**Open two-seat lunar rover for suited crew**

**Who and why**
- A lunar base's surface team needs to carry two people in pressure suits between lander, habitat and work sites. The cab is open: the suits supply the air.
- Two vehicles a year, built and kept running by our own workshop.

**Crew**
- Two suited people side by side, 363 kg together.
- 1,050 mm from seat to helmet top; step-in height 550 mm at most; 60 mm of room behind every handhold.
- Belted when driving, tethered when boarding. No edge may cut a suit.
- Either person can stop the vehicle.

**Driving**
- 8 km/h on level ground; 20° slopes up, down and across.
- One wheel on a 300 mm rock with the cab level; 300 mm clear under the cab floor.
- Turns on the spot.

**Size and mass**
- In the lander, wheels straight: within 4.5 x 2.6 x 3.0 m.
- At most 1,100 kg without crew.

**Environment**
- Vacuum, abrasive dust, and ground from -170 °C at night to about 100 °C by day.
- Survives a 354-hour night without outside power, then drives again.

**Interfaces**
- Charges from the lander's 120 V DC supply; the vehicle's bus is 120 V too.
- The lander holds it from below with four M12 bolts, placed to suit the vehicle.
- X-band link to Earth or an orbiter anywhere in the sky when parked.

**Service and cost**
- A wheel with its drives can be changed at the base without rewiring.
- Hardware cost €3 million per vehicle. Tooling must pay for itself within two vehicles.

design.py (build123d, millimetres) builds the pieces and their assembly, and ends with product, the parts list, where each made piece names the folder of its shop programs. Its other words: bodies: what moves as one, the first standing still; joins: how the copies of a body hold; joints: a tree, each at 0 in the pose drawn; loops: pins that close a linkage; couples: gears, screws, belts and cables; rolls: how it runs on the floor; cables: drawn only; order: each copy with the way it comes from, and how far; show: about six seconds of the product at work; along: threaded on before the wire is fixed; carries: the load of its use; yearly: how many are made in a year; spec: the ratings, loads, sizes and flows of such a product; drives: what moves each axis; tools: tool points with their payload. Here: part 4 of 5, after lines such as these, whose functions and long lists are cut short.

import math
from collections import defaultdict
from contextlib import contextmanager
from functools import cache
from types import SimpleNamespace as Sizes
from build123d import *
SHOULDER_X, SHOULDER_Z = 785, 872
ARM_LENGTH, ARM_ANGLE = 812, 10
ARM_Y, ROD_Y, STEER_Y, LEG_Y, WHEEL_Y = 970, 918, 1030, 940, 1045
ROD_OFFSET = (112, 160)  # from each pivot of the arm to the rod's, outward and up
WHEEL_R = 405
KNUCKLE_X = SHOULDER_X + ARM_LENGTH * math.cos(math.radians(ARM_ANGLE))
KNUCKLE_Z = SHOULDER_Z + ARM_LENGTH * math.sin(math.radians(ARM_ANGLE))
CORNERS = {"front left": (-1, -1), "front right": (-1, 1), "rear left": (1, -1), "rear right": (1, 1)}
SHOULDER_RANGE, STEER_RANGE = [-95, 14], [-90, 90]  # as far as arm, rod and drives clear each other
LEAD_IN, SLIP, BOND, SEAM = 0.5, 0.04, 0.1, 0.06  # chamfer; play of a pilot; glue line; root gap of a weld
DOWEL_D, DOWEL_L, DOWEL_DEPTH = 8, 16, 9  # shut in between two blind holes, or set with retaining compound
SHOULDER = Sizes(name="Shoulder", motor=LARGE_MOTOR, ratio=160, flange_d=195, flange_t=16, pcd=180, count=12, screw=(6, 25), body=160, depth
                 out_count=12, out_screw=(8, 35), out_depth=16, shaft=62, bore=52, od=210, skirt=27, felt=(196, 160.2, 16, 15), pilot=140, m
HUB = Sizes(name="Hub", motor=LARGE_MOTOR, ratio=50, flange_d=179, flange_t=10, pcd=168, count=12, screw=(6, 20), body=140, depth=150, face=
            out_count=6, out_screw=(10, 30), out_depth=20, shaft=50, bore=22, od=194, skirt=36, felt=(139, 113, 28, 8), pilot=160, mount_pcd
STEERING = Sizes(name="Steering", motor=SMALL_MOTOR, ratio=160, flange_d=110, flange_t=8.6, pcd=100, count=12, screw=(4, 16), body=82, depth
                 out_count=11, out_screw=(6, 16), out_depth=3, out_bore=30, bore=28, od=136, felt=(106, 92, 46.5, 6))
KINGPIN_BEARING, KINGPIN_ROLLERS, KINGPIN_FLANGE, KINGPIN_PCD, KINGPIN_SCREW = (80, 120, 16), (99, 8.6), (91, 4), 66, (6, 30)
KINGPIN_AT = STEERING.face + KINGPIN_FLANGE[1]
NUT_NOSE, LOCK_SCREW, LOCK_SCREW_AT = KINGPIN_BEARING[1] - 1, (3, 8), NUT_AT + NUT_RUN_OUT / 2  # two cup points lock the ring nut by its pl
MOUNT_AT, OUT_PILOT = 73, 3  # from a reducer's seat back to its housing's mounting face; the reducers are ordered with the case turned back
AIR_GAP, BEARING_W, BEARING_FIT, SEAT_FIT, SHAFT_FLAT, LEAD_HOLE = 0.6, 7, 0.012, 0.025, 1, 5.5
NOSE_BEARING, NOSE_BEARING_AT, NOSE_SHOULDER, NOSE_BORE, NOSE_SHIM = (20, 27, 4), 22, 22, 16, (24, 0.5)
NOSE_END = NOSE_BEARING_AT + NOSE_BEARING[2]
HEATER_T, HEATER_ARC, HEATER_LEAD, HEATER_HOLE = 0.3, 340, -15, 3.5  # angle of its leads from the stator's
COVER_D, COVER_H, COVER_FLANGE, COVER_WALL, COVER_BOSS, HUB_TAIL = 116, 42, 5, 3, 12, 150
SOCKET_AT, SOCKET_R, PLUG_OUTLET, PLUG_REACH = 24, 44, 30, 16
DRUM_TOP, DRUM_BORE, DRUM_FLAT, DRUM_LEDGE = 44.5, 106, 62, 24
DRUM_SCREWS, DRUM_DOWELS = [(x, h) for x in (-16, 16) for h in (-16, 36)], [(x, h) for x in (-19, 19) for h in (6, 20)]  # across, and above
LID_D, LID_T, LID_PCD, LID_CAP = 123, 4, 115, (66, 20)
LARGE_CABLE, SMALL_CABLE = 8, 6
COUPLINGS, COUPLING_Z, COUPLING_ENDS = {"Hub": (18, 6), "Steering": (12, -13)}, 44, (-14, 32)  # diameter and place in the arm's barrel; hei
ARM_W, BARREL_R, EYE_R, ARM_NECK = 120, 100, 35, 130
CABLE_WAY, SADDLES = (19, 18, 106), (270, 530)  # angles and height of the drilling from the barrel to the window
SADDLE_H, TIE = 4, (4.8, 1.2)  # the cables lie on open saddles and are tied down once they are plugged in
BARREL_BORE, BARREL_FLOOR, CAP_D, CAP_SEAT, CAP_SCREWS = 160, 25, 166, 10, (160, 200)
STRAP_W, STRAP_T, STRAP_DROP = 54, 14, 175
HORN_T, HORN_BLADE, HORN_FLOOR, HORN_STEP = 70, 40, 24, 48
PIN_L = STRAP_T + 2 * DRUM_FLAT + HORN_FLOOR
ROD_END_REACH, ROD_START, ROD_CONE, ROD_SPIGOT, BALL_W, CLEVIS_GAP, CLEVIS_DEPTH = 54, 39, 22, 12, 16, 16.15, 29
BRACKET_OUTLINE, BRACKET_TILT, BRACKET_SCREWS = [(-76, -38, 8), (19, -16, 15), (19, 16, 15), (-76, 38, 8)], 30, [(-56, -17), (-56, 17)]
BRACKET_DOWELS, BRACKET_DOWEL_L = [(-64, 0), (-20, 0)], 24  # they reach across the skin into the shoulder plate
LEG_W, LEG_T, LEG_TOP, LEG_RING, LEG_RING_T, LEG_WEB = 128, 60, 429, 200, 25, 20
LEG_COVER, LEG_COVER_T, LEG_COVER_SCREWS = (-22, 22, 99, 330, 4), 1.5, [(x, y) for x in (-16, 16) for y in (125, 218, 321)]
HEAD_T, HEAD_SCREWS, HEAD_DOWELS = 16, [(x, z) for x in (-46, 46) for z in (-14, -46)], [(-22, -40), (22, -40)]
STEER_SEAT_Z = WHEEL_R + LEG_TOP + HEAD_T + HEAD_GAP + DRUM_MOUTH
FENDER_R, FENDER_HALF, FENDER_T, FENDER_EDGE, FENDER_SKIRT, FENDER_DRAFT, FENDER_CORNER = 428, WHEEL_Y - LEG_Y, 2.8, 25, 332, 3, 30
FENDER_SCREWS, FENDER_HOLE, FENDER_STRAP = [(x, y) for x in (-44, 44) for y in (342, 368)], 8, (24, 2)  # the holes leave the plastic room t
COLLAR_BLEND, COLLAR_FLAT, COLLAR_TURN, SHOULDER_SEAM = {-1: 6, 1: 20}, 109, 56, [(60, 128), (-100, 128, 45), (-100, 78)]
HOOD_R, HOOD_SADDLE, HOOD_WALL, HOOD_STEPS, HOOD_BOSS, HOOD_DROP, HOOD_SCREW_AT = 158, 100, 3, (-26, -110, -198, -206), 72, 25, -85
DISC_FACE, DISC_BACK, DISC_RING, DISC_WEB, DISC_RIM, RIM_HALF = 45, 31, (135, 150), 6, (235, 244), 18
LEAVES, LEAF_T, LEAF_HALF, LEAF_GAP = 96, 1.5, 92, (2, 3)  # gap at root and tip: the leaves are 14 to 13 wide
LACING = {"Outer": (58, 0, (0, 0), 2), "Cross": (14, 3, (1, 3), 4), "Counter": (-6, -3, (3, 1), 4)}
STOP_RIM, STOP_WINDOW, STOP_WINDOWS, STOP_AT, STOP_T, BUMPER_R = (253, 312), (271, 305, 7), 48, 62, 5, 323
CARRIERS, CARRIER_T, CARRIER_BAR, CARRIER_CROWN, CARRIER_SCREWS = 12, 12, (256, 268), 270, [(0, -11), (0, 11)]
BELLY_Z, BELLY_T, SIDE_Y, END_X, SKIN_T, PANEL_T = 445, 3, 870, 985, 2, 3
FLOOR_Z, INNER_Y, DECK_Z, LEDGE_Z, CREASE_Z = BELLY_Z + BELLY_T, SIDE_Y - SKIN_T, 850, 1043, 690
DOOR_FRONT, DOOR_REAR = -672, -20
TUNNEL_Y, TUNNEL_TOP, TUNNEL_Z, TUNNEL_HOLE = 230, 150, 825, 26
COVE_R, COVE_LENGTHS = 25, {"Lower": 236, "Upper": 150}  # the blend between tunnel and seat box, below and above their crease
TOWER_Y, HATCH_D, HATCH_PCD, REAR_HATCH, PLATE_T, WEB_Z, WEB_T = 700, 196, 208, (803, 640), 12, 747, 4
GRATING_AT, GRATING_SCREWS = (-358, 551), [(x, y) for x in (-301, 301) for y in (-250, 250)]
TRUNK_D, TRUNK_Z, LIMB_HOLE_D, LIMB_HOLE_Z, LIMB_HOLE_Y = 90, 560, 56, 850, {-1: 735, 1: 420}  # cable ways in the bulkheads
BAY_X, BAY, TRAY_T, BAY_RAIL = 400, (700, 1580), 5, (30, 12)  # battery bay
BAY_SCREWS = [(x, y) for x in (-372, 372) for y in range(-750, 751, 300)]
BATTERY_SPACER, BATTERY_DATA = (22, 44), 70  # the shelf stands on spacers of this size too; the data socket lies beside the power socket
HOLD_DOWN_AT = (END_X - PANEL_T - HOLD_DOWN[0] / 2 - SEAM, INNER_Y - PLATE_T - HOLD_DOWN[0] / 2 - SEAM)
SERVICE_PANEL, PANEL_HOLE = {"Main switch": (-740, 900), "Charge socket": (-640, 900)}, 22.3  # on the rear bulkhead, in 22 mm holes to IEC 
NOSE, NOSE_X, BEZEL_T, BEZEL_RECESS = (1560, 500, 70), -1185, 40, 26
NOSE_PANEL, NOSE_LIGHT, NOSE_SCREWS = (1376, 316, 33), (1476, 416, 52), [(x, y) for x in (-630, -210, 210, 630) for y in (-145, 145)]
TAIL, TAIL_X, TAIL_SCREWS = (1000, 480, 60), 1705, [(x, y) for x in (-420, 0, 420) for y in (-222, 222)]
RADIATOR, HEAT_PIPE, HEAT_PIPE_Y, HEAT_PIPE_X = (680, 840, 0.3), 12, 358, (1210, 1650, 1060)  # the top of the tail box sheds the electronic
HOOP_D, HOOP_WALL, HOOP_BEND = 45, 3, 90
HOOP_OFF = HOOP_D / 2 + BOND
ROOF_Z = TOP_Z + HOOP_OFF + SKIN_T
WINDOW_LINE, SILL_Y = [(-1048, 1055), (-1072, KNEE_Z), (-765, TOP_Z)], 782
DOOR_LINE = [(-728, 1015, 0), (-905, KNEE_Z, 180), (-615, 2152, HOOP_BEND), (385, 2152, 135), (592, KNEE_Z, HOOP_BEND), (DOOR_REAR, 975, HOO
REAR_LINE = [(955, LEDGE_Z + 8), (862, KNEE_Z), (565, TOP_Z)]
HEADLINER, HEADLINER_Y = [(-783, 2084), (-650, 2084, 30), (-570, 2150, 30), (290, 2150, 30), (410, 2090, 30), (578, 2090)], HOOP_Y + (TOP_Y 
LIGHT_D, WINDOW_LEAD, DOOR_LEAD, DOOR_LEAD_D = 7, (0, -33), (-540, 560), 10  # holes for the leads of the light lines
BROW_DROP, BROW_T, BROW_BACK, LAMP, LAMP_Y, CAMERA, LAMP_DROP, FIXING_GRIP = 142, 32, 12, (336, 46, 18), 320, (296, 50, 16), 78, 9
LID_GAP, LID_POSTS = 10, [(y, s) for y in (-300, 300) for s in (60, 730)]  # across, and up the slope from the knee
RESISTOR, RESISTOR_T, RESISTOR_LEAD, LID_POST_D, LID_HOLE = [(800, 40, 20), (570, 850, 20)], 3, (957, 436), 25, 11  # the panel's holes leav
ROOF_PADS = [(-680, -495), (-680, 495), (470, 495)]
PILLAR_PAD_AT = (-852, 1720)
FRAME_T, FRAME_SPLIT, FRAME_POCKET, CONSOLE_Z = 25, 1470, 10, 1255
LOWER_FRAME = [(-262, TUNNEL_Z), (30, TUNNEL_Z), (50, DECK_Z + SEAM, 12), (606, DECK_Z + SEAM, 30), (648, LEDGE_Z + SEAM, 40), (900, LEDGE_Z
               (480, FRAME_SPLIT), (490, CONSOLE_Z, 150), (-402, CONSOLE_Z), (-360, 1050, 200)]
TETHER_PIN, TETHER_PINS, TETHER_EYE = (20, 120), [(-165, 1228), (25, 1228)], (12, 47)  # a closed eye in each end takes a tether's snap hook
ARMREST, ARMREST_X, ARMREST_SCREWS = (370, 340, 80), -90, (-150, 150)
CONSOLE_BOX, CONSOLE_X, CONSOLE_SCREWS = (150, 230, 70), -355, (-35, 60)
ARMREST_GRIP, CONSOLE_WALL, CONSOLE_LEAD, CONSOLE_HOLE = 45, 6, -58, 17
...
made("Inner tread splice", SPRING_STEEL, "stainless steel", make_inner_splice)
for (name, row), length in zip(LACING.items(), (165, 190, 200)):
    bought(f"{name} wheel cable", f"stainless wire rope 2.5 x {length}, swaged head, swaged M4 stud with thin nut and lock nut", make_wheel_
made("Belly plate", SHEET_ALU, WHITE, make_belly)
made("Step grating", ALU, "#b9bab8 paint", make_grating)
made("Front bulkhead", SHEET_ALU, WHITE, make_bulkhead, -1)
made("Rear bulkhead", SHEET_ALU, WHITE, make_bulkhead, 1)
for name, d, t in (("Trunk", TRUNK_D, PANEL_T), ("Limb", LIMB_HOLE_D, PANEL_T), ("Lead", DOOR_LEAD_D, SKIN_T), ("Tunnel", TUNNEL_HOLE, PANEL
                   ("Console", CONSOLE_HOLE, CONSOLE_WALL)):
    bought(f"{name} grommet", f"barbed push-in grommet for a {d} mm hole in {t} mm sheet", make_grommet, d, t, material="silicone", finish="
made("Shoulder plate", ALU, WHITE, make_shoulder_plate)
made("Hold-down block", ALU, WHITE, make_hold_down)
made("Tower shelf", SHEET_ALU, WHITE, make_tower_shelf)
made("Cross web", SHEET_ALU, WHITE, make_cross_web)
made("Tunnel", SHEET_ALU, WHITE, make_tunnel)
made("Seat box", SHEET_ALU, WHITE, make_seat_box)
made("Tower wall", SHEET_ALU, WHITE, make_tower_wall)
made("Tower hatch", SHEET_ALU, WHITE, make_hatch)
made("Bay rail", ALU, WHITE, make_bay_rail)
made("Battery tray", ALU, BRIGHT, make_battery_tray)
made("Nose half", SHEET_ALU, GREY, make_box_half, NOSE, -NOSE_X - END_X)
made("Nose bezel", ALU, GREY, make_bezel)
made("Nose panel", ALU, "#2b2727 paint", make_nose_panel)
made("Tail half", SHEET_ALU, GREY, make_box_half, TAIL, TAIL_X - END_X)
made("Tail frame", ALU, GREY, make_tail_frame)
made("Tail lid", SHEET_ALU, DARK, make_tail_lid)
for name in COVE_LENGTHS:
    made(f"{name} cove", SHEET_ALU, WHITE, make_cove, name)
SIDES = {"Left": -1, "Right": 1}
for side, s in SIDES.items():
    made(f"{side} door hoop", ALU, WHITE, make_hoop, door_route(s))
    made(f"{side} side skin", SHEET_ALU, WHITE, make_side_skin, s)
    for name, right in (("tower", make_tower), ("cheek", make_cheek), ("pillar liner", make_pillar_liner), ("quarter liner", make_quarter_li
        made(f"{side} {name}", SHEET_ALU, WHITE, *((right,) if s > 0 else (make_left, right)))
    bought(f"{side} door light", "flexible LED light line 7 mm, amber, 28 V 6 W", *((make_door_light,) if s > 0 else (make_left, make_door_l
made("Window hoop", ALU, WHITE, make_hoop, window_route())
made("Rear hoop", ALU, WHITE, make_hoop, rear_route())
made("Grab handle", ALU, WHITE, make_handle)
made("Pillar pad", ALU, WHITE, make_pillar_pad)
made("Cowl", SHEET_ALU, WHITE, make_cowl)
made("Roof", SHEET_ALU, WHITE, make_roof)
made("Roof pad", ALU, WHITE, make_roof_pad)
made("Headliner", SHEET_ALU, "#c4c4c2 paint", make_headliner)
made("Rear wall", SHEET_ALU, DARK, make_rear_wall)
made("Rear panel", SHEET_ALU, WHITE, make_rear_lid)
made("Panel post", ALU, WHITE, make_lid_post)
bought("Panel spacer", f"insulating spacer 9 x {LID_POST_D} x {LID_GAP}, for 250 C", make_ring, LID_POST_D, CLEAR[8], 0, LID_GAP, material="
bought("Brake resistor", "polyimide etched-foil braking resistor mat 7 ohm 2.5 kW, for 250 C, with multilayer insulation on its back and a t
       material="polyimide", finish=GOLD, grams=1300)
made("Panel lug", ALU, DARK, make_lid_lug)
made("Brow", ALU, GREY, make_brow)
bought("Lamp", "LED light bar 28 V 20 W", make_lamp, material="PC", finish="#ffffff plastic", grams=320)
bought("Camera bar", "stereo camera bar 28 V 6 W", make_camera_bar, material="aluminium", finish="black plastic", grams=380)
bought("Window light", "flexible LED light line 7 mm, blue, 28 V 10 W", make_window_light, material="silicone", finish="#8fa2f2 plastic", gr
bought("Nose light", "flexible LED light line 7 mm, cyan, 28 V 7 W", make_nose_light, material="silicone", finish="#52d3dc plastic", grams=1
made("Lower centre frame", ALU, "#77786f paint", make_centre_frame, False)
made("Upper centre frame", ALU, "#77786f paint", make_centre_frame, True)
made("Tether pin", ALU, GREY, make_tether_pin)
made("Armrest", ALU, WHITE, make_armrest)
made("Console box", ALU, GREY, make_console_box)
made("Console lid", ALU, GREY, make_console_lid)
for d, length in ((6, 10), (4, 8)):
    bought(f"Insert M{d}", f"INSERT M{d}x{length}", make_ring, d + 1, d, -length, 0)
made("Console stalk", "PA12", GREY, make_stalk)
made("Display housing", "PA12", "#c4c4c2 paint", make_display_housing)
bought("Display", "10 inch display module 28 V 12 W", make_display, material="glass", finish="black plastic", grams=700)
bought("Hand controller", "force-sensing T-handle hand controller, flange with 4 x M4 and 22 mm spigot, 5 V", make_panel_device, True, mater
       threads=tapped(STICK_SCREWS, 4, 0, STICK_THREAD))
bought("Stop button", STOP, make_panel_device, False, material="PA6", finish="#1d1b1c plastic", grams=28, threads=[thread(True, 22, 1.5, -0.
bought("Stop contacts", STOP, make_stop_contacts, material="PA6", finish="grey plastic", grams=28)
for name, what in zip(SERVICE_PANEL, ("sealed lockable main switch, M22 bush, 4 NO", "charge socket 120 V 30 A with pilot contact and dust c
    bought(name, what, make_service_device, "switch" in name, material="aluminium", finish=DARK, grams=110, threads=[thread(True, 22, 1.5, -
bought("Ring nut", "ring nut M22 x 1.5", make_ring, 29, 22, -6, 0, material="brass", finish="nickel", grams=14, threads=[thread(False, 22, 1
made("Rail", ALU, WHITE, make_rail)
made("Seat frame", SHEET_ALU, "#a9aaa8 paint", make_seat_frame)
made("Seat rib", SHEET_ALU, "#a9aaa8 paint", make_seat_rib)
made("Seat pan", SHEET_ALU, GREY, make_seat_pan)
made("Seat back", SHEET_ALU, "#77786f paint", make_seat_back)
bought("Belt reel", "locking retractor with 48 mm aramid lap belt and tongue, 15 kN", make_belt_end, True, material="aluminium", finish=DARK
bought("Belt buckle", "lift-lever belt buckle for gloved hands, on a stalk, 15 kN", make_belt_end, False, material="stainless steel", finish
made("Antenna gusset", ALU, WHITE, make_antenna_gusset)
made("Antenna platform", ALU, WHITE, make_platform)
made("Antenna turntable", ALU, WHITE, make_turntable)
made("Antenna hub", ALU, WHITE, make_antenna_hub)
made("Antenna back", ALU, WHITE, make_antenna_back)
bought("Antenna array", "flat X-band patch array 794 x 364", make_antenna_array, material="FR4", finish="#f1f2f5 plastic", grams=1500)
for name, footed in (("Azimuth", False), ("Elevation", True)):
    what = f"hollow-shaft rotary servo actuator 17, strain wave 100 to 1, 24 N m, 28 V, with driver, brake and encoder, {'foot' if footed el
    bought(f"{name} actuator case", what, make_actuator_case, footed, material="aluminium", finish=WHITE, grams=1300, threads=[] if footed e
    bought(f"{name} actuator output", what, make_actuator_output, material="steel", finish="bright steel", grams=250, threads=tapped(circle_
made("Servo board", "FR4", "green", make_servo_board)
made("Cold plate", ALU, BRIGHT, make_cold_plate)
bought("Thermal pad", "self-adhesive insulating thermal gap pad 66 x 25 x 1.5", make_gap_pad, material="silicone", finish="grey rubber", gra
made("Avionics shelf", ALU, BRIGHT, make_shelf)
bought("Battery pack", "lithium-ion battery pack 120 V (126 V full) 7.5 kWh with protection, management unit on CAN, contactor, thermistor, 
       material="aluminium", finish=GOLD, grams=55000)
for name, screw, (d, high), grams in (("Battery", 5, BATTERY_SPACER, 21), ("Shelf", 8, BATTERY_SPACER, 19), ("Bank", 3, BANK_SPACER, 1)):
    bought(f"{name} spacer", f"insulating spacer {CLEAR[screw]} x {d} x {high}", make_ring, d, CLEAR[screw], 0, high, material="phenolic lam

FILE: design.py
for name, shape, grams in (("Shelf", make_shelf_jacket, 800), ("Bank", make_bank_jacket, 220)):
    bought(f"{name} jacket", f"laced multilayer insulation jacket, 20 layers, {name.lower()} size", shape, material="fabric", finish=GOLD, grams=grams)
bought("Night heater", "polyimide foil heater 200 x 28, 28 V 25 W, with thermostat at -35 C and thermal cut-out", make_night_heater, material="polyimide", finish=AMBER, grams=12)
bought("Heat switch", "passive differential-expansion heat switch 50 x 15, 2 W/K above 0 C and 0.004 W/K below", make_ring, HEAT_SWITCH_D, 0, 0, BANK_SPACER[1], material="aluminium", finish=BRIGHT, grams=80)
bought("Corner fuse block", "three-way block with cartridge fuses 170 V DC, 40 A, 20 A and 6 A", make_fuse_block, material="PPS-GF40", finish="black plastic", grams=260)
bought("Heat pipe", "variable-conductance ammonia heat pipe 12 x 12 x 1400, 150 W, shut below 0 C, with stainless riser", make_heat_pipe, material="aluminium", finish=BRIGHT, grams=400)
bought("Radiator film", "self-adhesive silvered FEP radiator film 680 x 840", make_radiator, material="silvered film on acrylic adhesive", finish="#b9bcc0 plastic", grams=330)
for name, what, grams in (("Fuse box", "fused distribution box 120 V 100 A", 1800), ("Contactor", "sealed contactor 150 A with precharge, coil 28 V", 550), ("Converter", "DC-DC converter 120 V to 28 V 600 W", 1100),
                          ("Computer", "rugged computer 28 V 30 W", 1900), ("Inertial unit", "inertial measurement unit 28 V 12 W", 750), ("Radio", "X-band transceiver 28 V 40 W", 1300),
                          ("Load switch", "eight-way solid-state load switch 28 V 5 A with wake-up timer, CAN", 350), ("Charger", "DC battery charger 120 V 2 kW, CAN", 1300),
                          ("Brake chopper", "braking chopper 132 V 20 A for an outside resistor", 600)):
    bought(name, what, make_unit, name, material="aluminium", finish="#30343a paint", grams=grams)


# ================================================================ Layout: each copy's place and body, its joins, and the order of assembly
PLACES, BODIES, JOINS, JOINTS, LOOPS, COUPLES, DRIVES, CABLES = defaultdict(list), defaultdict(list, frame=[]), [], [], [], [], [], []
BENCH = [[]]
HERE, FLIP, UP, DOWN = Location(), Rot(180, 0, 0), (0, 0, 1), (0, 0, -1)


def point(at, *local):
    return [round(v, 3) for v in (at * Pos(*local)).position]


def heading(at, local):
    return [round(v, 6) for v in (at * Pos(*local)).position - at.position]


def frame_at(origin, x_dir, z_dir):
    return Plane(origin, x_dir=x_dir, z_dir=z_dir).location


def copy_of(name, at, body="frame"):
    PLACES[name].append(at)
    BODIES[body].append(f"{name}-{len(PLACES[name])}")
    return BODIES[body][-1]


def step(copies, at=HERE, way=UP, travel=300):
    BENCH[-1].append({"put": copies, "from": heading(at, way), "travel": travel})


def put(name, at=HERE, body="frame", way=UP, travel=300, **joins):
    """Places one copy; it comes from the side that way names, in its own coordinates."""
    new = copy_of(name, at, body)
    step([new], at, way, travel)
    JOINS.extend([new, other, kind] for kind, others in joins.items() for other in ([others] if isinstance(others, str) else others))
    return new


def tie_on(name, at, other, body="frame", join="tie"):
    new = copy_of(name, at, body)
    BENCH[-1].append({"put": [new], "in_place": "tied"})
    JOINS.append([new, other, join])


def by_way_of(*moves):
    """The last step's way in, from its place outward."""
    BENCH[-1][-1] = {"put": BENCH[-1][-1]["put"], "path": [list(move) for move in moves]}


def screws(size, at, places, z, body="frame", way=1, button=False, titanium=False):
    """A pattern of screws whose heads bear at z and face along way."""
    standard, name = ("ISO7380", "Button screw") if button else ("ISO4762", "Titanium screw" if titanium else "Cap screw")
    name += " M{}x{}".format(*size)
    if name not in PIECES:
        bought(name, "{} M{}x{}".format(standard, *size), make_screw, standard, *size, **({"material": "titanium", "finish": "titanium"} if titanium else {"finish": "stainless steel"}))
    step([copy_of(name, at * Pos(*p, z) * (HERE if way > 0 else FLIP), body) for p in places], at, (0, 0, way), size[1] + 5)


def lock_nut(at, body="frame"):
    put("Washer M10", at, body, travel=20)
    put("Lock nut M10", at * Pos(0, 0, 2), body, travel=20)


@contextmanager
def aside(name):
    """What is put together on the bench first."""
    BENCH.append([])
    yield
    steps = BENCH.pop()
    BENCH[-1].append({"group": name, "steps": steps})


def hinge(name, on, moves, at, axis, **more):
    JOINTS.append({"name": name, "type": "hinge", "on": on, "moves": moves, "at": point(at, 0, 0, 0), "axis": list(axis), **more})


def cable(d, *stations, finish="#b9bcc0 plastic"):
    """Stations are (body, frame, point, direction), or (point, direction) on the cab."""
    stations = [s if len(s) == 4 else ("frame", HERE, *s) for s in stations]
    CABLES.append({"d": d, "finish": finish, "through": [[body, point(at, *p), heading(at, Vector(way).normalized())] for body, at, p, way in stations]})


def motor_frame(g, at):
    return at * Pos(0, 0, input_face(g)) * FLIP


def socket_frame(g, at):
    m = g.motor
    if g is STEERING:
        return at * Pos(0, 0, -DRUM_TOP) * FLIP * Pos(*polar(SOCKET_R, lead_angle(m)), LID_T) * Rot(0, 0, 20)
    return motor_frame(g, at) * radial(lead_angle(m)).location * Pos(0, m.shield_at + m.shield_t + SOCKET_AT, COVER_D / 2) * Rot(0, 0, -90 if g is HUB else 90)


def put_bearing(name, at, outer, inner, way=UP):
    """Its two rings go in together, each on its own body."""
    rings = [copy_of(f"{name} bearing {ring} ring", at, body) for ring, body in (("outer", outer), ("inner", inner))]
    step(rings, at, way)
    return rings


def put_rotor(m, back, spin):
    shaft = put(f"{m.name} rotor shaft", back, spin)
    return shaft, put(f"{m.name} rotor", back * Pos(0, 0, m.collar), spin, glue=shaft)


def build_kingpin(g, at, joint, fixed, moving, spin):
    """The steering reducer's three parts, the rotor with its end shield, and the bearing that carries the leg."""
    m, back = g.motor, motor_frame(g, at)
    put("Steering reducer case", at, fixed)
    screws(g.screw, at, circle_of(g.pcd, g.count), g.flange_t, fixed)
    with aside(f"{joint} kingpin"):
        kingpin = put("Kingpin", at, moving)
        put("Bearing shim", at * Pos(0, 0, NOSE_END), moving, DOWN)
        put_bearing("Kingpin", at * Pos(0, 0, KINGPIN_AT), fixed, moving)
        output = put("Steering reducer output", at, moving, DOWN)
        screws(g.out_screw, at, output_holes(g), g.face - g.out_depth, moving, -1)
        with aside(spin):  # each bearing is pressed on by its inner ring, with the shaft's other end on the anvil
            shaft, rotor = put_rotor(m, back, spin)
            wave = put("Steering reducer input", at, spin)
            screws(m.input_screw, back, circle_of(m.input_pcd, 6), m.hub_end, spin)
            tail = put_bearing(m.name, back * Pos(0, 0, m.bearing_at), fixed, spin)
            nose = put_bearing("Nose", at * Pos(0, 0, NOSE_BEARING_AT), moving, spin)
        step([f"@{spin}"], back)
    step([f"@{joint} kingpin"], at)  # the rotor passes through the stator
    JOINS.extend([[nose[0], kingpin, "glue"], [nose[1], shaft, "press"], [tail[1], shaft, "press"]])
    put("Steering dust seal", at * Pos(0, 0, g.felt[2]), fixed, glue=put("Kingpin nut", at, fixed))
    for angle in (90, 270):
        put("Lock screw", at * radial(angle).location * Pos(0, LOCK_SCREW_AT, NUT_NOSE / 2 + LOCK_SCREW[1]), fixed, travel=25)
    put(f"{m.name} end shield", back * Pos(0, 0, m.shield_at), fixed, glue=tail[0])
    screws(m.shield_screw, back, circle_of(m.shield_pcd, 6), m.shield_at + m.shield_t, fixed)
    return output, wave, shaft, rotor, kingpin


def build_reducer(g, at, joint, fixed, moving, spin):
    """A reducer that is sold with its output bearing, and the rotor with its end shield."""
    m, back = g.motor, motor_frame(g, at)
    case, output, wave = reducer = [copy_of(f"{g.name} reducer {part}", at, body) for part, body in (("case", fixed), ("output", moving), ("input", spin))]
    step(reducer, at)
    screws(g.screw, at, circle_of(g.pcd, g.count), g.flange_t, fixed)
    put(f"{g.name} dust seal", at * Pos(0, 0, g.felt[2]), fixed, glue=case)
    with aside(spin):
        shaft, rotor = put_rotor(m, back, spin)
    step([f"@{spin}"], back)
    screws(m.input_screw, back, circle_of(m.input_pcd, 6), m.hub_end, spin)
    tail = put_bearing(m.name, back * Pos(0, 0, m.bearing_at), fixed, spin)  # pressed on by its inner ring, with the reducer's input shaft on the anvil
    JOINS.append([tail[1], shaft, "press"])
    put("Wave washer", back * Pos(0, 0, m.bearing_at + BEARING_W), fixed)
    put(f"{m.name} end shield", back * Pos(0, 0, m.shield_at), fixed)  # held down on the housing until the cover's screws are in
    return output, wave, shaft, rotor, put("Guard flange", at * Pos(0, 0, g.face), moving, glue=output) if g is SHOULDER else None


def build_drive(g, at, joint, fixed, moving, axis, rated, peak, speed, **limits):
    """Housing, stator, reducer, rotor, end shield, brake, encoder and cover; at is the reducer's seat."""
    m, spin, back = g.motor, f"{joint} rotor", motor_frame(g, at)
    size, brake_at = m.name, m.shield_at + m.shield_t
    housing = put("Steering drum" if g is STEERING else f"{g.name} housing", at, fixed)
    stator = [copy_of(f"{size} {part}", back * Pos(0, 0, m.collar + 2), fixed) for part in ("stator", "windings")]
    step(stator, back)
    JOINS.append([stator[0], housing, "glue"])
    heater_z = m.collar + 3 + m.stack + m.heater[0] / 2
    put(f"{size} drive heater", back * Pos(0, 0, heater_z) * Rot(0, 0, lead_angle(m)), fixed, glue=housing)
    output, wave, shaft, rotor, guard_seat = (build_kingpin if g is STEERING else build_reducer)(g, at, joint, fixed, moving, spin)
    for still, turning, z in (("brake body", "brake disc", brake_at), ("encoder head", "encoder ring", brake_at + m.brake_t)):
        pair = [copy_of(f"{size} {still}", back * Pos(0, 0, z), fixed), copy_of(f"{size} {turning}", back * Pos(0, 0, z), spin)]
        step(pair, back)
        JOINS.append([pair[1], shaft, "glue"])  # the flat carries the torque; retaining compound keeps the hub in place
    encoder_top = brake_at + m.brake_t + m.encoder_t
    ends = [(35, brake_at + m.brake_t - 4), (-35, encoder_top - m.encoder_t / 2)]
    if guard_seat:  # a second encoder reads the joint itself, so its angle is known as soon as the power is on
        guard = put(f"{size} guard tube", at * Pos(0, 0, guard_ends(g)[1]), moving, DOWN, glue=guard_seat)
        pair = [copy_of(f"{g.name} joint encoder {part}", back * Pos(0, 0, encoder_top), body) for part, body in (("head", fixed), ("ring", moving))]
        step(pair, back)
        JOINS.append([pair[1], guard, "glue"])
        ends.append((-15, encoder_top + m.joint_encoder_t / 2))
    screws(m.brake_screw, back, brake_holes(m), encoder_top + (m.joint_encoder_t - m.brake_screw[0] if guard_seat else 0), fixed)
    lid_at, socket_at = input_face(g) + DRUM_TOP if g is STEERING else brake_at, socket_frame(g, at)
    with aside(f"{joint} cover"):  # the leads are plugged in before it is screwed down
        cover = put("Drum lid" if g is STEERING else "Drive cover", back * Pos(0, 0, lid_at), fixed)
        socket = put(f"{m.socket} socket", socket_at, fixed, glue=cover)
        put(f"{size} lead plug", socket_at, fixed, press=socket)  # latched
        by_way_of(heading(socket_at, (0, 0, -25)), heading(back, (0, 0, -100)))
        if guard_seat:
            put(f"{size} guard bush", at * Pos(0, 0, guard_ends(g)[1]), fixed, DOWN, press=cover)
        else:
            put("Blanking plug", back * Pos(0, 0, lid_at + COVER_H + COVER_BOSS), fixed, snap=cover)
    step([f"@{joint} cover"], back)
    if g is STEERING:
        screws((4, 12), back, circle_of(LID_PCD, 4, 45), lid_at + LID_T, fixed, button=True)
    else:
        screws(m.shield_screw, back, circle_of(m.shield_pcd, 6), brake_at + COVER_FLANGE, fixed)
    leads, half = back * Rot(0, 0, lead_angle(m)), (m.socket_d - 5) / 2  # from the inner plug to the stator's three phases, the heater, the brake and the encoders
    r, z = (SOCKET_R, lid_at + LID_T - 6.5) if g is STEERING else (COVER_D / 2 - 6.5, brake_at + SOCKET_AT)
    for u, v in circle_of(1.2 * m.phase_d, 3):
        start = ((r - half, v, z - u), (-1, 0, -0.3)) if g is STEERING else ((m.lead_r + u, v, z - half), DOWN)
        cable(m.phase_d, (fixed, leads, *start), *((fixed, leads, (m.lead_r + u, v, end), DOWN) for end in (brake_at - 2, m.collar + 2 + m.stack + m.overhang)), finish="#c0281e plastic")
    cable(2, (fixed, leads, (r, -half, z), (-0.5, -1, -0.3)), *((fixed, leads, (*polar(m.lead_r, HEATER_LEAD), end), DOWN) for end in (brake_at, m.shield_at - m.spigot)),
          (fixed, leads, (*polar(m.od / 2 - HEATER_T, HEATER_LEAD), heater_z + m.heater[0] / 2 - 1), (1, 0, -0.3)), finish=AMBER)  # four cores: heater and sensor
    for angle, end in ends:
        s = math.copysign(1, angle)
        rise = [(fixed, leads, (*polar(m.brake_d / 2 + 1, angle), lid_at - 1), UP)] if g is STEERING else []
        cable(1.2, (fixed, leads, (r, s * half, z), (-0.3, s, 0)), *rise, (fixed, leads, (*polar(m.brake_d / 2, angle), end), (-0.5, 0, 1) if rise else (-1, 0.4 * s, 0)), finish="black plastic")
    hinge(joint, fixed, moving, at, axis, **limits)
    hinge(spin, fixed, spin, at, axis)
    COUPLES.append({"follows": spin, "drive": joint, "ratio": g.ratio if g is HUB else -g.ratio, "between": [wave, output], "unit": True})
    DRIVES.append({"joint": joint, "by": [stator[0], rotor], "rated": rated, "peak": peak, "speed": speed, "brake": True})
    return socket

def build_wheel(at, body):
    wheel = put("Wheel disc", at, body)
    put("Face ring", at * Pos(0, 0, DISC_FACE), body, glue=wheel)
    put("Spring ring", at, body)
    for angle in CARRIER_ANGLES:
        put("Rim carrier", at * Rot(0, 0, angle) * Rot(90, 0, 0), body, (1, 0, 0))
        screws((6, 35), at * radial(angle).location, CARRIER_SCREWS, CARRIER_CROWN, body)
    for face in (at, at * FLIP):
        rim = put("Stop rim", face * Pos(0, 0, STOP_AT), body)
        screws((5, 16), face, circle_of(sum(CARRIER_BAR), CARRIERS), STOP_AT + STOP_T, body, button=True)
        put("Rim bumper", face * Pos(0, 0, STOP_AT), body, glue=rim)
    with aside(f"{body} inner band"):  # closed on a mandrel
        layer = put(TREAD[0], at, body)
        put("Inner tread splice", at * Rot(0, 0, 180 + 180 / LEAVES), body, (-1, 0, 0), glue=layer)
    step([f"@{body} inner band"], at)
    laces = [copy_of(f"{name} wheel cable", face * Rot(0, 0, k * 360 / LEAVES), body)
             for name, (*_, firsts, pitch) in LACING.items() for face, first in zip((at, at * FLIP), firsts) for k in range(first, LEAVES, pitch)]
    BENCH[-1].append({"put": laces, "in_place": "threaded"})  # stud first through band, window and leaf, then drawn up and locked by their nuts

    def wrap(name, seam, under):
        """An open strip, wrapped on and bonded, with its seam turned away from the last one's."""
        new = copy_of(name, at * Rot(0, 0, seam), body)
        BENCH[-1].append({"put": [new], "in_place": "wound"})
        JOINS.append([new, under, "glue"])
        return new

    outer = wrap(TREAD[2], 180 - 180 / LEAVES, wrap(TREAD[1], 0, layer))
    put("Tread splice", at, body, (-1, 0, 0), glue=outer)
    return wheel, wrap(TREAD[3], 90, outer)


def end_frame(sx, x=END_X, z=0):
    """On a bulkhead: x across, y up, z out of the cab."""
    return frame_at((sx * x, 0, z), (0, sx, 0), (sx, 0, 0))


def bank_frame(sx):
    return end_frame(sx, END_X + BANK_SPACER[1], COLD_PLATE_Z)


def terminal(sx, k, which):
    """A terminal of the k-th servo board from the left."""
    return sx * (END_X + BANK_SPACER[1] + COLD_PLATE[2] + BOSS_H + BOARD[2] + 5), BOARD_AT[k] + which[0], COLD_PLATE_Z + which[1]


TREADS = []


def build_corner(corner, sx, sy):
    arm, rod, knuckle, leg, wheel = (f"{corner} {link}" for link in ("arm", "rod", "knuckle", "leg", "wheel"))
    out, lift = (0, sy, 0), (0, -sx, 0)
    along = (sx * math.cos(math.radians(ARM_ANGLE)), 0, math.sin(math.radians(ARM_ANGLE)))
    outboard = lambda x, y, z: frame_at((sx * x, sy * y, z), (-sy, 0, 0), out)
    shoulder_at = outboard(SHOULDER_X, INNER_Y + MOUNT_AT, SHOULDER_Z)
    arm_at = frame_at((sx * SHOULDER_X, sy * ARM_Y, SHOULDER_Z), along, out)
    rod_at = frame_at((sx * (SHOULDER_X + ROD_OFFSET[0]), sy * ROD_Y, SHOULDER_Z + ROD_OFFSET[1]), along, out)
    pin_at, leg_at, wheel_at = outboard(KNUCKLE_X, STEER_Y, KNUCKLE_Z), outboard(KNUCKLE_X, LEG_Y, WHEEL_R), outboard(KNUCKLE_X, WHEEL_Y, WHEEL_R)
    steer_at, hub_at = frame_at((sx * KNUCKLE_X, sy * STEER_Y, STEER_SEAT_Z), (sx, 0, 0), DOWN), leg_at * Pos(0, 0, MOUNT_AT)
    head_at = frame_at((sx * KNUCKLE_X, sy * STEER_Y, WHEEL_R + LEG_TOP), (sy, 0, 0), UP)
    tilt = polar(1, BRACKET_TILT)
    bracket_at = frame_at(point(rod_at, 0, 0, SIDE_Y - ROD_Y), (sx * tilt[0], 0, tilt[1]), out)

    # Shoulder and arm
    with aside(f"{corner} shoulder drive"):
        socket = build_drive(SHOULDER, shoulder_at, f"{corner} shoulder", "frame", arm, lift, 516, 1147, 18, range=SHOULDER_RANGE)  # 4.3 N m x 160 x 0.75
    step([f"@{corner} shoulder drive"], shoulder_at)
    screws(SHOULDER.mount_screw, shoulder_at, mount_holes(SHOULDER), -MOUNT_AT - PLATE_T, way=-1)
    way_out = [(0, -sy * 350, 0), *([(450, 0, 0), (0, sy * 1200, 0)] if sx < 0 else [(0, 0, -200), (-400, 0, 0), (0, 0, -500)])]  # by the door, or by the battery bay
    by_way_of(*way_out)
    put("Drive plug", socket_frame(SHOULDER, shoulder_at), press=socket)  # a push-pull latch holds each plug
    by_way_of((0, 0, 15), (0, -sy * 45, 0), (0, 0, -80), *way_out)
    toward = polar(1, COLLAR_TURN)
    put(f"{'Rear' if sx > 0 else 'Front'} shoulder collar", frame_at((sx * SHOULDER_X, sy * SIDE_Y, SHOULDER_Z), (sx * toward[0], 0, toward[1]), out), glue=skins[sy])
    with aside(f"{corner} bracket"):
        bracket = put("Rod bracket", bracket_at)
        for p in BRACKET_DOWELS:
            put("Bracket dowel", bracket_at * Pos(*p, -BRACKET_DOWEL_L / 2), way=DOWN, glue=bracket)
    step([f"@{corner} bracket"], bracket_at)
    screws((10, 60), bracket_at, BRACKET_SCREWS, ROD_Y - SIDE_Y + HORN_BLADE / 2 - 22)
    with aside(arm):
        link = put("Arm", arm_at, arm)
        for face in (Pos(ARM_LENGTH, 0, ARM_W), Pos(ARM_LENGTH, 0, 0) * FLIP):
            put("Knuckle bush", arm_at * face, arm, press=link)
        saddles = {x: put("Cable saddle", arm_at * saddle_place(x, -sx * sy), arm, (0, 1, 0), 100, glue=link) for x in SADDLES}
    step([f"@{arm}"], arm_at)
    screws(SHOULDER.out_screw, arm_at, output_holes(SHOULDER), BARREL_FLOOR, arm)
    holder = put("Coupling bracket", arm_at, arm, glue=f"Guard flange-{len(PLACES['Guard flange'])}")
    sockets = {name: put(f"{name} cable socket", arm_at * Pos(0, y, COUPLING_Z), arm, glue=holder) for name, (_, y) in COUPLINGS.items()}
    PLACES["Shoulder reducer output"][-1] = arm_at * Pos(0, 0, OUT_PILOT - SHOULDER.face)

    # Hub drive, wheel and fender on the leg; steering drive and knuckle above it
    with aside(f"{corner} unit"):
        post = put("Leg", leg_at, leg)
        for p in on_head(HEAD_DOWELS):
            put("Dowel", head_at * Pos(*p, -DOWEL_L / 2), leg, press=post)
        with aside(f"{corner} hub drive"):
            socket = build_drive(HUB, hub_at, wheel, leg, wheel, (0, -1, 0), 190, 400, 390)
            put("Wheel flange", wheel_at, wheel)
            screws(HUB.out_screw, wheel_at, output_holes(HUB), HUB_FACE + 15, wheel)
        step([f"@{corner} hub drive"], hub_at)
        screws(HUB.mount_screw, leg_at, mount_holes(HUB), -LEG_RING_T, leg, -1)
        put("Drive plug", socket_frame(HUB, hub_at), leg, travel=15, press=socket)  # latched
        put("Hub hood", leg_at, leg, DOWN)
        for angle in (0, 180):
            screws((5, 35), leg_at * radial(angle).location, [(0, HOOD_SCREW_AT)], HOOD_SADDLE + 1, leg, button=True)
        put("Leg cover", leg_at, leg)
        screws((3, 8), leg_at, LEG_COVER_SCREWS, LEG_COVER_T, leg)
        with aside(wheel):
            face, tread = build_wheel(wheel_at, wheel)
        step([f"@{wheel}"], wheel_at)
        TREADS.append([wheel, tread])
        screws((8, 30), wheel_at, WHEEL_HOLES, DISC_FACE, wheel, button=True)
        put("Wheel cap", wheel_at * Pos(0, 0, DISC_FACE), wheel, glue=face)
        inner_at = wheel_at * Rot(0, 180, 0)
        with aside(f"{corner} fender"):
            inner = put("Inner fender", inner_at, leg)
            strap = put("Fender strap", wheel_at * Rot(0, 0, -90), leg, glue=inner)
            put("Fender plate", leg_at * Pos(0, 0, FENDER_T), leg)
            put("Outer fender", wheel_at, leg, glue=[inner, strap])
        step([f"@{corner} fender"], travel=500)
        screws((6, 30), leg_at, FENDER_SCREWS, -LEG_WEB, leg, -1)
        with aside(f"{corner} steering drive"):
            socket = build_drive(STEERING, steer_at, f"{corner} steering", knuckle, leg, UP, 67, 176, 30, range=STEER_RANGE)
            put("Steering plug", socket_frame(STEERING, steer_at), knuckle, press=socket)  # latched
            put("Leg head", head_at, leg, DOWN)
            screws(KINGPIN_SCREW, head_at, KINGPIN_SCREWS, HEAD_SINK, leg, -1)
        step([f"@{corner} steering drive"])
        screws((10, 35), head_at, on_head(HEAD_SCREWS), HEAD_T, leg)
        drop, drum = STEER_SEAT_Z - KNUCKLE_Z, f"Steering drum-{len(PLACES['Steering drum'])}"
        strap_at, flat_at = pin_at * Pos(0, 0, DRUM_FLAT), pin_at * Rot(0, 180, 0) * Pos(0, 0, DRUM_FLAT)
        for face in (strap_at, flat_at):
            for x, h in DRUM_DOWELS:
                put("Dowel", face * Pos(x, drop + h, -DOWEL_L / 2), knuckle, travel=30, press=drum)
        put("Knuckle strap", strap_at, knuckle)
        put("Knuckle horn A" if sx == sy else "Knuckle horn B", frame_at(flat_at.position, (sx, 0, 0), lift), knuckle, (0, 0, sx * sy))
        screws((8, 20), strap_at, [(x, drop + h) for x, h in DRUM_SCREWS], STRAP_T - 5, knuckle, button=True)
        screws((8, 35), flat_at, [(x, drop + h) for x, h in DRUM_SCREWS], HORN_FLOOR, knuckle)
    step([f"@{corner} unit"], way=(sx, 0, 0), travel=900)
    put("Knuckle pin", strap_at * Pos(0, 0, STRAP_T - PIN_L), knuckle)
    for face, z in ((strap_at, STRAP_T), (flat_at, HORN_FLOOR)):
        put("Pin cap", face * Pos(0, 0, z), knuckle, travel=80)
        screws((10, 20), face, CENTRE, z + 5, knuckle, button=True)
        by_way_of(heading(face, (0, 0, 80)), (0, 0, 1700))
    for name, (_, y) in COUPLINGS.items():  # the corner's two cables are drawn through the arm and plugged in under the cap
        put(f"{name} cable plug", arm_at * Pos(0, y, COUPLING_Z), arm, press=sockets[name])  # latched
    for x, saddle in saddles.items():  # the ties are cut to take the wheel unit off
        tie_on("Cable tie", arm_at * saddle_place(x, -sx * sy), saddle, arm)
    put("Shoulder cap", arm_at * Pos(0, 0, ARM_W - CAP_SEAT), arm)
    for angle in CAP_SCREWS:
        put("Set screw", arm_at * radial(angle).location * Pos(0, ARM_W - CAP_SEAT / 2, CAP_D / 2 + 16), arm, travel=25)

    # The upper rod closes the parallelogram
    far_at = rod_at * Pos(ARM_LENGTH, 0, 0) * Rot(0, 0, 180)
    with aside(rod):
        strut = put("Upper rod", rod_at * Rot(0, 90, 0), rod)
        for end in (rod_at, far_at):
            put("Rod insert", end * Pos(ROD_START, 0, 0) * Rot(0, 90, 0), rod, DOWN, weld=strut)
        for end, carrier in ((rod_at, "frame"), (far_at, knuckle)):
            with aside(f"{rod} end on {carrier}"):
                step([copy_of("Rod end", end, rod), copy_of("Rod end ball", end, carrier)])
                put("Thin nut M12", end * Pos(ROD_START - 6, 0, 0) * Rot(0, 90, 0), rod)
            step([f"@{rod} end on {carrier}"], end, (-1, 0, 0))
    step([f"@{rod}"])
    put("Rod pin", rod_at * Pos(0, 0, HORN_BLADE / 2), travel=60)
    for face in (far_at, far_at * FLIP):
        put("Rod spacer", face * Pos(0, 0, BALL_W / 2), knuckle)
        by_way_of((0, 0, 100))
    put("Rod pin", far_at * Pos(0, 0, HORN_BLADE / 2), knuckle, travel=60)
    lock_nut(far_at * FLIP * Pos(0, 0, HORN_BLADE / 2), knuckle)
    hinge(knuckle, arm, knuckle, pin_at, lift)
    hinge(rod, "frame", rod, rod_at, lift)
    LOOPS.append({"between": [rod, knuckle], "at": point(far_at, 0, 0, 0), "axis": list(lift)})

    # Harness: from three servo boards through the bulkhead and the shoulder's bore, along the arm, and through the steering bore to the hub
    on_cab = lambda u, v, z, du, dv, dz: ((sx * u, sy * v, z), (sx * du, sy * dv, dz))
    on_knuckle = lambda u, v, z, du, dv, dz, body=knuckle: (body, HERE, *on_cab(KNUCKLE_X + u, STEER_Y + v, z, du, dv, dz))
    on_arm = lambda x, rise, z, dx, drise, dz: (arm, arm_at, (x, -sx * sy * rise, z), (dx, -sx * sy * drise, dz))
    into = lambda body, at: (body, at, (PLUG_REACH, 0, PLUG_OUTLET), (-1, 0, 0))
    way_y, mouth = LIMB_HOLE_Y[sx], INNER_Y + MOUNT_AT + guard_ends(SHOULDER)[1]

    def from_board(k):
        x, y, z = terminal(sx, 3 + k if sy > 0 else 2 - k, MOTOR_TERMINAL)
        level = LIMB_HOLE_Z + 12 - 12 * k
        return [((x, y, z), UP), on_cab(END_X + 40, abs(y) + 70, level, 0, 1, 0), on_cab(END_X + 40, way_y - 40, level, 0, 1, 0), on_cab(END_X, way_y, level, -1, 0, 0)]

    def through_arm(k, name, d):
        """Lays the cable from its board to its socket in the barrel, and gives the way on from the plug."""
        y = COUPLINGS[name][1]
        rise = -sx * sy * math.copysign(4, y)
        z, lane = SHOULDER_Z + rise, ARM_W / 2 + rise
        way = arm_at * arm_cable_way(-sx * sy).location
        back, front = ((arm, arm_at, (0, y, COUPLING_Z + end), UP) for end in COUPLING_ENDS)
        cable(d, *from_board(k), on_cab(SHOULDER_X + 45, mouth - 45, z, -1, 0.3 + (sx > 0), 0), on_cab(SHOULDER_X, mouth, z, 0, 1, 0), on_arm(0, rise, 8, 0, 0, 1), back)
        return [front, *((arm, way, (-sx * sy * rise, 0, run), UP) for run in (60, 170)), *((arm, arm_at * saddle_place(x, -sx * sy), (0, -sx * sy * rise, SADDLE_H + d / 2), (1, 0, 0)) for x in SADDLES),
                on_arm(622, 0, lane, 1, 0, 0), on_arm(ARM_LENGTH - 80, 0, lane, 1, 0, 0), on_arm(ARM_LENGTH, 25, lane + rise / 2, 1, 0, 0),
                on_knuckle(25, 1.5 * rise, KNUCKLE_Z, 0, 0, -1)]  # a loop round the pin pays out as the limb swings down

    cable(LARGE_CABLE, *from_board(0), on_cab(SHOULDER_X + 60, mouth - 50, SHOULDER_Z + 70, -1, 0.3 + (sx > 0), 0.6), into("frame", socket_frame(SHOULDER, shoulder_at)))
    cable(SMALL_CABLE, *through_arm(1, "Steering", SMALL_CABLE), on_knuckle(-4, 10 * sx * sy, KNUCKLE_Z - 33, -1, 0, 0), into(knuckle, socket_frame(STEERING, steer_at)))
    head_z, groove = WHEEL_R + LEG_TOP + 5, LEG_Y - STEER_Y - 9
    cable(LARGE_CABLE, *through_arm(2, "Hub", LARGE_CABLE), on_knuckle(0, 0, STEER_SEAT_Z - guard_ends(STEERING)[1], 0, 0, -1), on_knuckle(0, 1.5, head_z + 25, 0, 0, -1, leg),
          on_knuckle(0, -23.5, head_z, 0, -1, 0, leg), on_knuckle(0, groove + 25, head_z, 0, -1, 0, leg), on_knuckle(0, groove, head_z - 25, 0, 0, -1, leg), (leg, leg_at, (0, 165, -9), (0, -1, 0)),
          (leg, leg_at, (0, 108, -31), (0, -1, -0.5)), (leg, leg_at, (0, 88, -62), DOWN), into(leg, socket_frame(HUB, hub_at)))


# ---- The welded body
AFT, AHEAD = (1, 0, 0), (-1, 0, 0)
belly = put("Belly plate")
for x in sorted({x for x, _ in BAY_SCREWS}):
    put("Bay rail", Pos(BAY_X + x, 0, FLOOR_Z), weld=belly)
bulkheads = {sx: put(name, end_frame(sx), weld=belly) for name, sx in (("Front bulkhead", -1), ("Rear bulkhead", 1))}
shoulder_plates = {}
for sx, sy in CORNERS.values():
    shoulder_plates[sx, sy] = put("Shoulder plate", frame_at((sx * SHOULDER_X, sy * (INNER_Y - PLATE_T / 2), SHOULDER_Z), (sx, 0, 0), (0, -sx, 0)), way=(0, 1, 0), travel=700, weld=[belly, bulkheads[sx]])
    put("Hold-down block", Pos(sx * HOLD_DOWN_AT[0], sy * HOLD_DOWN_AT[1], FLOOR_Z), travel=700, weld=[belly, bulkheads[sx], shoulder_plates[sx, sy]])
put("Cross web", Pos(0, 0, WEB_Z), travel=400, weld=[bulkheads[1], shoulder_plates[1, -1], shoulder_plates[1, 1]])
seat_box = put("Seat box", travel=700, weld=[belly, bulkheads[1]])
tunnel = put("Tunnel", travel=700, weld=[belly, bulkheads[-1], seat_box])
for s in SIDES.values():
    for y in sorted({y for _, y in SEAT_SCREWS}):
        put("Rail", Pos(SEAT_RAIL_X, s * SEAT_Y + y, DECK_Z), weld=seat_box)
    for name, way in (("Lower", -1), ("Upper", 1)):
        a, b = (Vector(n.X, s * n.Y, n.Z) for n in cove_walls(name))
        centre = Vector(DOOR_REAR, s * TUNNEL_Y, CREASE_Z) + (a + b) * ((COVE_R + SEAM) / (1 + a.dot(b)))
        put(f"{name} cove", frame_at(centre, a + b, a.cross(b) * (s * way)), way=(1, 0, 0), weld=[tunnel, seat_box])
spine = put("Lower centre frame", SIDE.location, way=(0, 1, 0), weld=[tunnel, seat_box])
for p in TETHER_PINS:
    put("Tether pin", SIDE.location * Pos(*p) * Rot(0, 0, 90), weld=spine)
spine = put("Upper centre frame", SIDE.location, way=(0, 1, 0), weld=spine)
doors, pillars, quarters = {}, {}, []
for side, s in SIDES.items():
    wall = put("Tower wall", Pos(0, s * TOWER_Y + (PANEL_T if s < 0 else 0), 0), travel=700, weld=belly)
    web = put("Tower shelf", Pos(0, 0, WEB_Z) * (HERE if s > 0 else FLIP), way=(0, 0, s), travel=400, weld=[wall, bulkheads[-1], shoulder_plates[-1, s]])
    tower = put(f"{side} tower", travel=700, weld=[wall, belly, web])
    quarters.append(put(f"{side} quarter liner", travel=1800, weld=[belly, seat_box]))
    pillars[s] = put(f"{side} pillar liner", way=(0, s, 0), weld=tower)
    doors[s] = put(f"{side} door hoop", way=(0, s, 0), travel=400, weld=[belly, quarters[-1], pillars[s]])
    for a, b, middle in ((DOOR_LINE[1], DOOR_LINE[2], 385), (DOOR_LINE[4], DOOR_LINE[5], 365)):
        start, run = on_side(*a[:2], s), (on_side(*b[:2], s) - on_side(*a[:2], s)).normalized()
        inward = Vector(AFT if a is DOOR_LINE[1] else AHEAD)
        inward = (inward - run * inward.dot(run)).normalized()
        put("Grab handle", frame_at(start + run * middle + inward * (HOOP_D / 2), run, run.cross(inward)), way=(0, 1, 0), travel=60, weld=doors[s])
headliner = put("Headliner", weld=[spine, *doors.values()])
rear_wall = put("Rear wall", way=AFT, travel=500, weld=[*quarters, spine])
for p in LID_POSTS:
    put("Panel post", rear_plane(0).location * Pos(*p), weld=rear_wall)
rear_hoop = put("Rear hoop", way=AFT, travel=500, weld=quarters)
cowl = put("Cowl", way=AHEAD, weld=bulkheads[-1])
window = put("Window hoop", way=AHEAD, travel=500, weld=cowl)
put("Brow", brow_plane().location, weld=window)
skins = {s: put(f"{side} side skin", way=(0, s, 0), travel=500, weld=[belly, doors[s], window, rear_hoop, shoulder_plates[-1, s], shoulder_plates[1, s]]) for side, s in SIDES.items()}
for side, s in SIDES.items():
    put(f"{side} cheek", way=AHEAD, weld=skins[s])
put("Roof", weld=[window, rear_hoop, *skins.values()])
for x, y in ROOF_PADS:
    put("Roof pad", Pos(x, y, ROOF_Z), weld=skins[1 if y > 0 else -1])
put("Antenna gusset", GUSSET_PLANE.location, way=(0, 1, 0), weld=skins[-1])
screws((3, 16), gusset_foot(-1).location, GUSSET_SCREWS, HOOP_OFF + SKIN_T + BOND + GUSSET_GRIP)
boxes = {sx: [put(name, end_frame(sx, z=BELLY_Z + size[1] / 2) * Rot(0, 0, turned), weld=bulkheads[sx]) for turned in (180, 0)] for name, sx, size in (("Nose half", -1, NOSE), ("Tail half", 1, TAIL))}
JOINS.extend([*halves, "weld"] for halves in boxes.values())
upper_tail = BENCH[-1].pop()
for y in sorted({y for _, y in SHELF_SCREWS}):
    put("Rail", Pos(SHELF_X, y, BELLY_Z + SKIN_T), weld=boxes[1][0])
BENCH[-1].append(upper_tail)
nose_at, tail_at = end_frame(-1, -NOSE_X, BELLY_Z + NOSE[1] / 2), end_frame(1, TAIL_X, BELLY_Z + TAIL[1] / 2)
bezel = put("Nose bezel", nose_at, weld=boxes[-1])
put("Tail frame", tail_at, weld=boxes[1])

# ---- Electronics
put("Trunk grommet", end_frame(1, DOOR_REAR + PANEL_T, TRUNK_Z), snap=seat_box)
by_way_of((200, 0, 0), (0, 0, -400))
put("Tunnel grommet", Pos(LOWER_FRAME[0][0] - 20, 0, TUNNEL_Z), snap=tunnel)
by_way_of((0, 0, 7), (0, 1300, 0))
put("Tunnel grommet", Pos(*RESISTOR_LEAD, LEDGE_Z), snap=seat_box)
by_way_of((0, 0, 10), (300, 0, 0))
put("Antenna grommet", side_plane(*ANTENNA_LEAD, -1).offset(HOOP_OFF + SKIN_T).location, travel=30, snap=skins[-1])
for name, (y, z) in SERVICE_PANEL.items():
    put(name, end_frame(1) * Pos(y, z))
    put("Ring nut", end_frame(1) * Pos(y, z, -PANEL_T))
    by_way_of((REAR_HATCH[0] - END_X, 0, 0), (0, -REAR_HATCH[1] - y, 50), (0, 0, 130), (-1100, 0, 0), (0, -1200, 0))
for sx in (-1, 1):
    put("Trunk grommet", end_frame(sx, z=TRUNK_Z), travel=800, snap=bulkheads[sx])
    for s in SIDES.values():
        put("Limb grommet", end_frame(sx, z=LIMB_HOLE_Z) * Pos(s * LIMB_HOLE_Y[sx], 0), snap=bulkheads[sx])
        by_way_of((sx * 60, 0, 0), (0, -sx * s * 300, -100), (sx * 800, 0, 0))
    plate_at = bank_frame(sx)
    with aside(f"servo bank {sx}"):
        cold_plate = put("Cold plate", plate_at)
        put("Night heater", plate_at * Pos(0, BANK_HEATER_AT, COLD_PLATE[2]), glue=cold_plate)
        feet = [put(name, plate_at * Pos(*p, -BANK_SPACER[1]), way=DOWN, glue=cold_plate) for name, places in (("Bank spacer", COLD_SCREWS), ("Heat switch", HEAT_SWITCHES)) for p in places]
        for x in BOARD_AT:
            board_at = plate_at * Pos(x, 0, COLD_PLATE[2] + BOSS_H)
            put("Thermal pad", board_at, glue=cold_plate)
            put("Servo board", board_at)
            screws((3, 8), board_at, BOARD_HOLES, BOARD[2])
    step([f"@servo bank {sx}"], plate_at, travel=800)
    screws((3, 25), plate_at, COLD_SCREWS, COLD_PLATE[2], titanium=True)
    for s in SIDES.values():
        block_at = end_frame(sx) * Pos(s * FUSE_BLOCK_AT[0], FUSE_BLOCK_AT[1])
        put("Corner fuse block", block_at)
        by_way_of((sx * 100, 0, 0), (0, 0, 120), (sx * 700, 0, 0))
        screws((3, 8), block_at, FUSE_BLOCK_SCREWS, 5)
        by_way_of((sx * 100, 0, 0), (0, 0, 120), (sx * 700, 0, 0))
    tie_on("Bank jacket", plate_at, feet[0], join="glue")  # laced shut, and taped to the spacers
shelf_at = Pos(SHELF_X, 0, SHELF_Z)
with aside("avionics"):
    shelf = put("Avionics shelf", shelf_at)
    put("Night heater", shelf_at * Pos(SHELF_HEATER_AT, 0, SHELF[2]) * Rot(0, 0, 90), glue=shelf)
    feet = [put("Shelf spacer", shelf_at * Pos(*p, -BATTERY_SPACER[1]), way=DOWN, glue=shelf) for p in SHELF_SCREWS]
    for name, (size, places) in UNITS.items():
        for p in places:
            put(name, shelf_at * Pos(*p, SHELF[2]))
            screws((5, 10), shelf_at * Pos(*p, SHELF[2]), unit_holes(size), 4)
step(["@avionics"])
by_way_of((0, 0, 20), (1000, 0, 0))
screws((8, 65), shelf_at, SHELF_SCREWS, SHELF[2], titanium=True)
for s in SIDES.values():
    pipe_at = shelf_at * Pos(HEAT_PIPE_X[1] - SHELF_X, s * HEAT_PIPE_Y, SHELF[2])
    put("Heat pipe", pipe_at, way=AFT, travel=700, glue=[shelf, boxes[1][1]])
    BENCH[-1][-1]["turn"] = {"at": point(pipe_at, 0, -s * HEAT_PIPE / 2, 0), "axis": [s, 0, 0], "angle": 30}  # it goes in leaning, and is stood up
tie_on("Shelf jacket", shelf_at, feet[0], join="glue")
put("Radiator film", Pos((END_X + TAIL_X) / 2, 0, BELLY_Z + TAIL[1]), glue=boxes[1][1])

# ---- Limbs
for corner, (sx, sy) in CORNERS.items():
    build_corner(corner, sx, sy)

# ---- Cab fittings
for side, s in SIDES.items():
    hatch_at = frame_at((-SHOULDER_X, s * (TOWER_Y - PANEL_T), SHOULDER_Z), AFT, (0, -s, 0))
    put("Tower hatch", hatch_at)
    by_way_of((0, -s * 100, 0), (450, 0, 0), (0, s * 1200, 0))
    screws((3, 6), hatch_at, HATCH_SCREWS, SKIN_T, button=True)
    hatch_at, by_the_door = Pos(REAR_HATCH[0], s * REAR_HATCH[1], LEDGE_Z), [(0, 0, 30), (-1100, 0, 0), (0, s * 1200, 0)]
    put("Tower hatch", hatch_at)
    by_way_of(*by_the_door)
    screws((3, 6), hatch_at, HATCH_SCREWS, SKIN_T, button=True)
    by_way_of(*by_the_door)
    grating_at = Pos(GRATING_AT[0], s * GRATING_AT[1], FLOOR_Z)
    put("Step grating", grating_at, way=(0, s, 0), travel=900)
    screws((6, 16), grating_at, GRATING_SCREWS, -BELLY_T, way=-1)
    seat_at = Pos(0, s * SEAT_Y, 0)
    with aside(f"{side} seat"):
        seat = put("Seat frame", seat_at)
        for y in sorted({y + u * (SEAT_RAIL[1] / 2 + SEAT_RIB_GAP + SEAT_RIB_T / 2) for _, y in SEAT_SCREWS for u in (-1, 1)}):
            put("Seat rib", seat_at * Pos(0, y, 0) * SIDE.location, way=(1, -1, 0), weld=seat)
        for name, u in (("Belt reel", -s), ("Belt buckle", s)):
            belt_at = seat_at * frame_at((BELT_AT[0], u * (SEAT_SCREWS[-1][1] + SEAT_RAIL[1] / 2 + SEAT_RIB_GAP + SEAT_RIB_T), BELT_AT[1]), (-1, 0, 2), (0, u, 0))
            put(name, belt_at)
            screws((10, 40), belt_at, CENTRE, BELT_BOSS)
            lock_nut(belt_at * FLIP * Pos(0, 0, SEAT_RIB_T))
        put("Seat back", seat_at * Pos(-SEAT_FRAME_T - SEAT_T, 0, 0), way=AHEAD)
        screws((6, 12), seat_at * ACROSS.location, BACK_SCREWS, SEAT_BACK_X - SEAT_FRAME_T - SEAT_T, way=-1, button=True)
    step([f"@{side} seat"])
    by_way_of((0, 0, 5), (-700, 0, 0), (0, s * 1300, 0))
    put("Seat pan", seat_at)
    by_way_of((0, 0, 200), (-560, 0, 0), (0, s * 1300, 0))
    screws((8, 30), seat_at, SEAT_SCREWS, SEAT_Z + SEAT_FRAME_T + SEAT_T, button=True)
    by_way_of((0, 0, 600), (-300, 0, 0), (0, s * 1300, 0))
    slope = side_plane(*PILLAR_PAD_AT, s).offset(-HOOP_OFF - SKIN_T)
    put("Pillar pad", frame_at(slope.origin, on_side(*WINDOW_LINE[2], s) - on_side(*WINDOW_LINE[1], s), -slope.z_dir), travel=100, glue=pillars[s])
    put(f"{side} door light", way=(0, s, 0), travel=600, glue=doors[s])
    put("Lead grommet", Pos(DOOR_LEAD[0], s * DOOR_LEAD[1], HEADLINER[2][1]) * FLIP, snap=headliner)
    by_way_of((0, 0, -100), (0, s * 800, 0))
put("Window light", way=AHEAD, travel=500, glue=window)

armrest_at, console_at = Pos(ARMREST_X, 0, CONSOLE_Z), Pos(CONSOLE_X, 0, CONSOLE_Z)
put("Armrest", armrest_at, way=(0, 1, 0), travel=1300)
screws((8, 60), armrest_at, [(x, 0) for x in ARMREST_SCREWS], ARMREST_GRIP)
by_way_of((0, 0, 200), (0, 1300, 0))
stalk_at, controls_at = console_at * Pos(-CONSOLE_BOX[0] / 2, 0, 0), console_at * Pos(0, 0, CONSOLE_BOX[2])
display_at = stalk_at * Pos(STALK[4][0] - DISPLAY_SIDE[-1][0] - 8, 0, STALK[4][1])
root_at, screen_at = stalk_at * ACROSS.location, display_at * screen_plane().location
with aside("console"):
    stalk = put("Console stalk", stalk_at)
    housing = put("Display housing", display_at, glue=stalk)
    for name, at, places, host in (("Insert M6", root_at, STALK_SCREWS, stalk), ("Insert M4", screen_at, DISPLAY_SCREWS, housing)):
        for p in places:
            put(name, at * Pos(*p), press=host)  # knurled and set with heat
    put("Display", screen_at)
    screws((4, 12), screen_at, DISPLAY_SCREWS, 6, button=True)
    console = put("Console box", console_at, way=AFT)
    screws((6, 16), root_at, STALK_SCREWS, CONSOLE_WALL)
    put("Console grommet", console_at * Pos(CONSOLE_LEAD, 0, CONSOLE_WALL), snap=console)
step(["@console"], way=AHEAD, travel=1300)
by_way_of((0, 0, 10), (-1300, 0, 0))
screws((8, 20), console_at, [(x, 0) for x in CONSOLE_SCREWS], CONSOLE_WALL, button=True)
by_way_of((0, 0, 200), (0, 1300, 0))
with aside("controls"):
    put("Console lid", controls_at)
    put("Hand controller", controls_at * Pos(*STICK_AT))
    screws((4, 10), controls_at * Pos(*STICK_AT), STICK_SCREWS, -PANEL_T, way=-1, button=True)
    put("Stop button", controls_at * Pos(*STOP_BUTTON_AT))
    put("Ring nut", controls_at * Pos(*STOP_BUTTON_AT, -PANEL_T), way=DOWN)
    put("Stop contacts", controls_at * Pos(*STOP_BUTTON_AT), way=DOWN)
step(["@controls"])
by_way_of((0, 0, 100), (0, 1300, 0))
screws((4, 10), controls_at, CONSOLE_LID_SCREWS, 0, button=True)
for name, size, at in [(name, size, brow_plane().location * Pos(x, -LAMP_DROP)) for name, size, x in BROW_UNITS] + [("Camera bar", CAMERA, tail_at * Pos(0, 0, PANEL_T))]:
    if at.position.X > 0:
        put("Tail lid", tail_at)
        screws((5, 12), tail_at, TAIL_SCREWS, PANEL_T, button=True)
    put(name, at)
    screws((3, 12 if at.position.X > 0 else 16), at, fixing_holes(size), FIXING_GRIP)
put("Nose light", nose_at * Pos(0, 0, BEZEL_T - 4), travel=100, glue=bezel)
put("Nose panel", nose_at * Pos(0, 0, BEZEL_T - BEZEL_RECESS), travel=900)
screws((5, 20), nose_at, NOSE_SCREWS, BEZEL_T - BEZEL_RECESS + 12, button=True)
lid_at = rear_plane(HOOP_OFF + LID_GAP + SKIN_T).location
for k, p in enumerate(LID_POSTS, 1):
    put("Panel spacer", lid_at * Pos(*p, -SKIN_T - LID_GAP), glue=f"Panel post-{k}")
with aside("rear panel"):
    lid = put("Rear panel")
    for y in (-450, 0, 450):
        put("Panel lug", lid_at * Pos(y, math.dist(*REAR_LINE[1:]), 0) * Rot(0, -90, 0), way=AFT, weld=lid)
    put("Brake resistor", lid_at * Pos(0, 0, -SKIN_T), way=DOWN, glue=lid)
step(["@rear panel"], lid_at, travel=600)
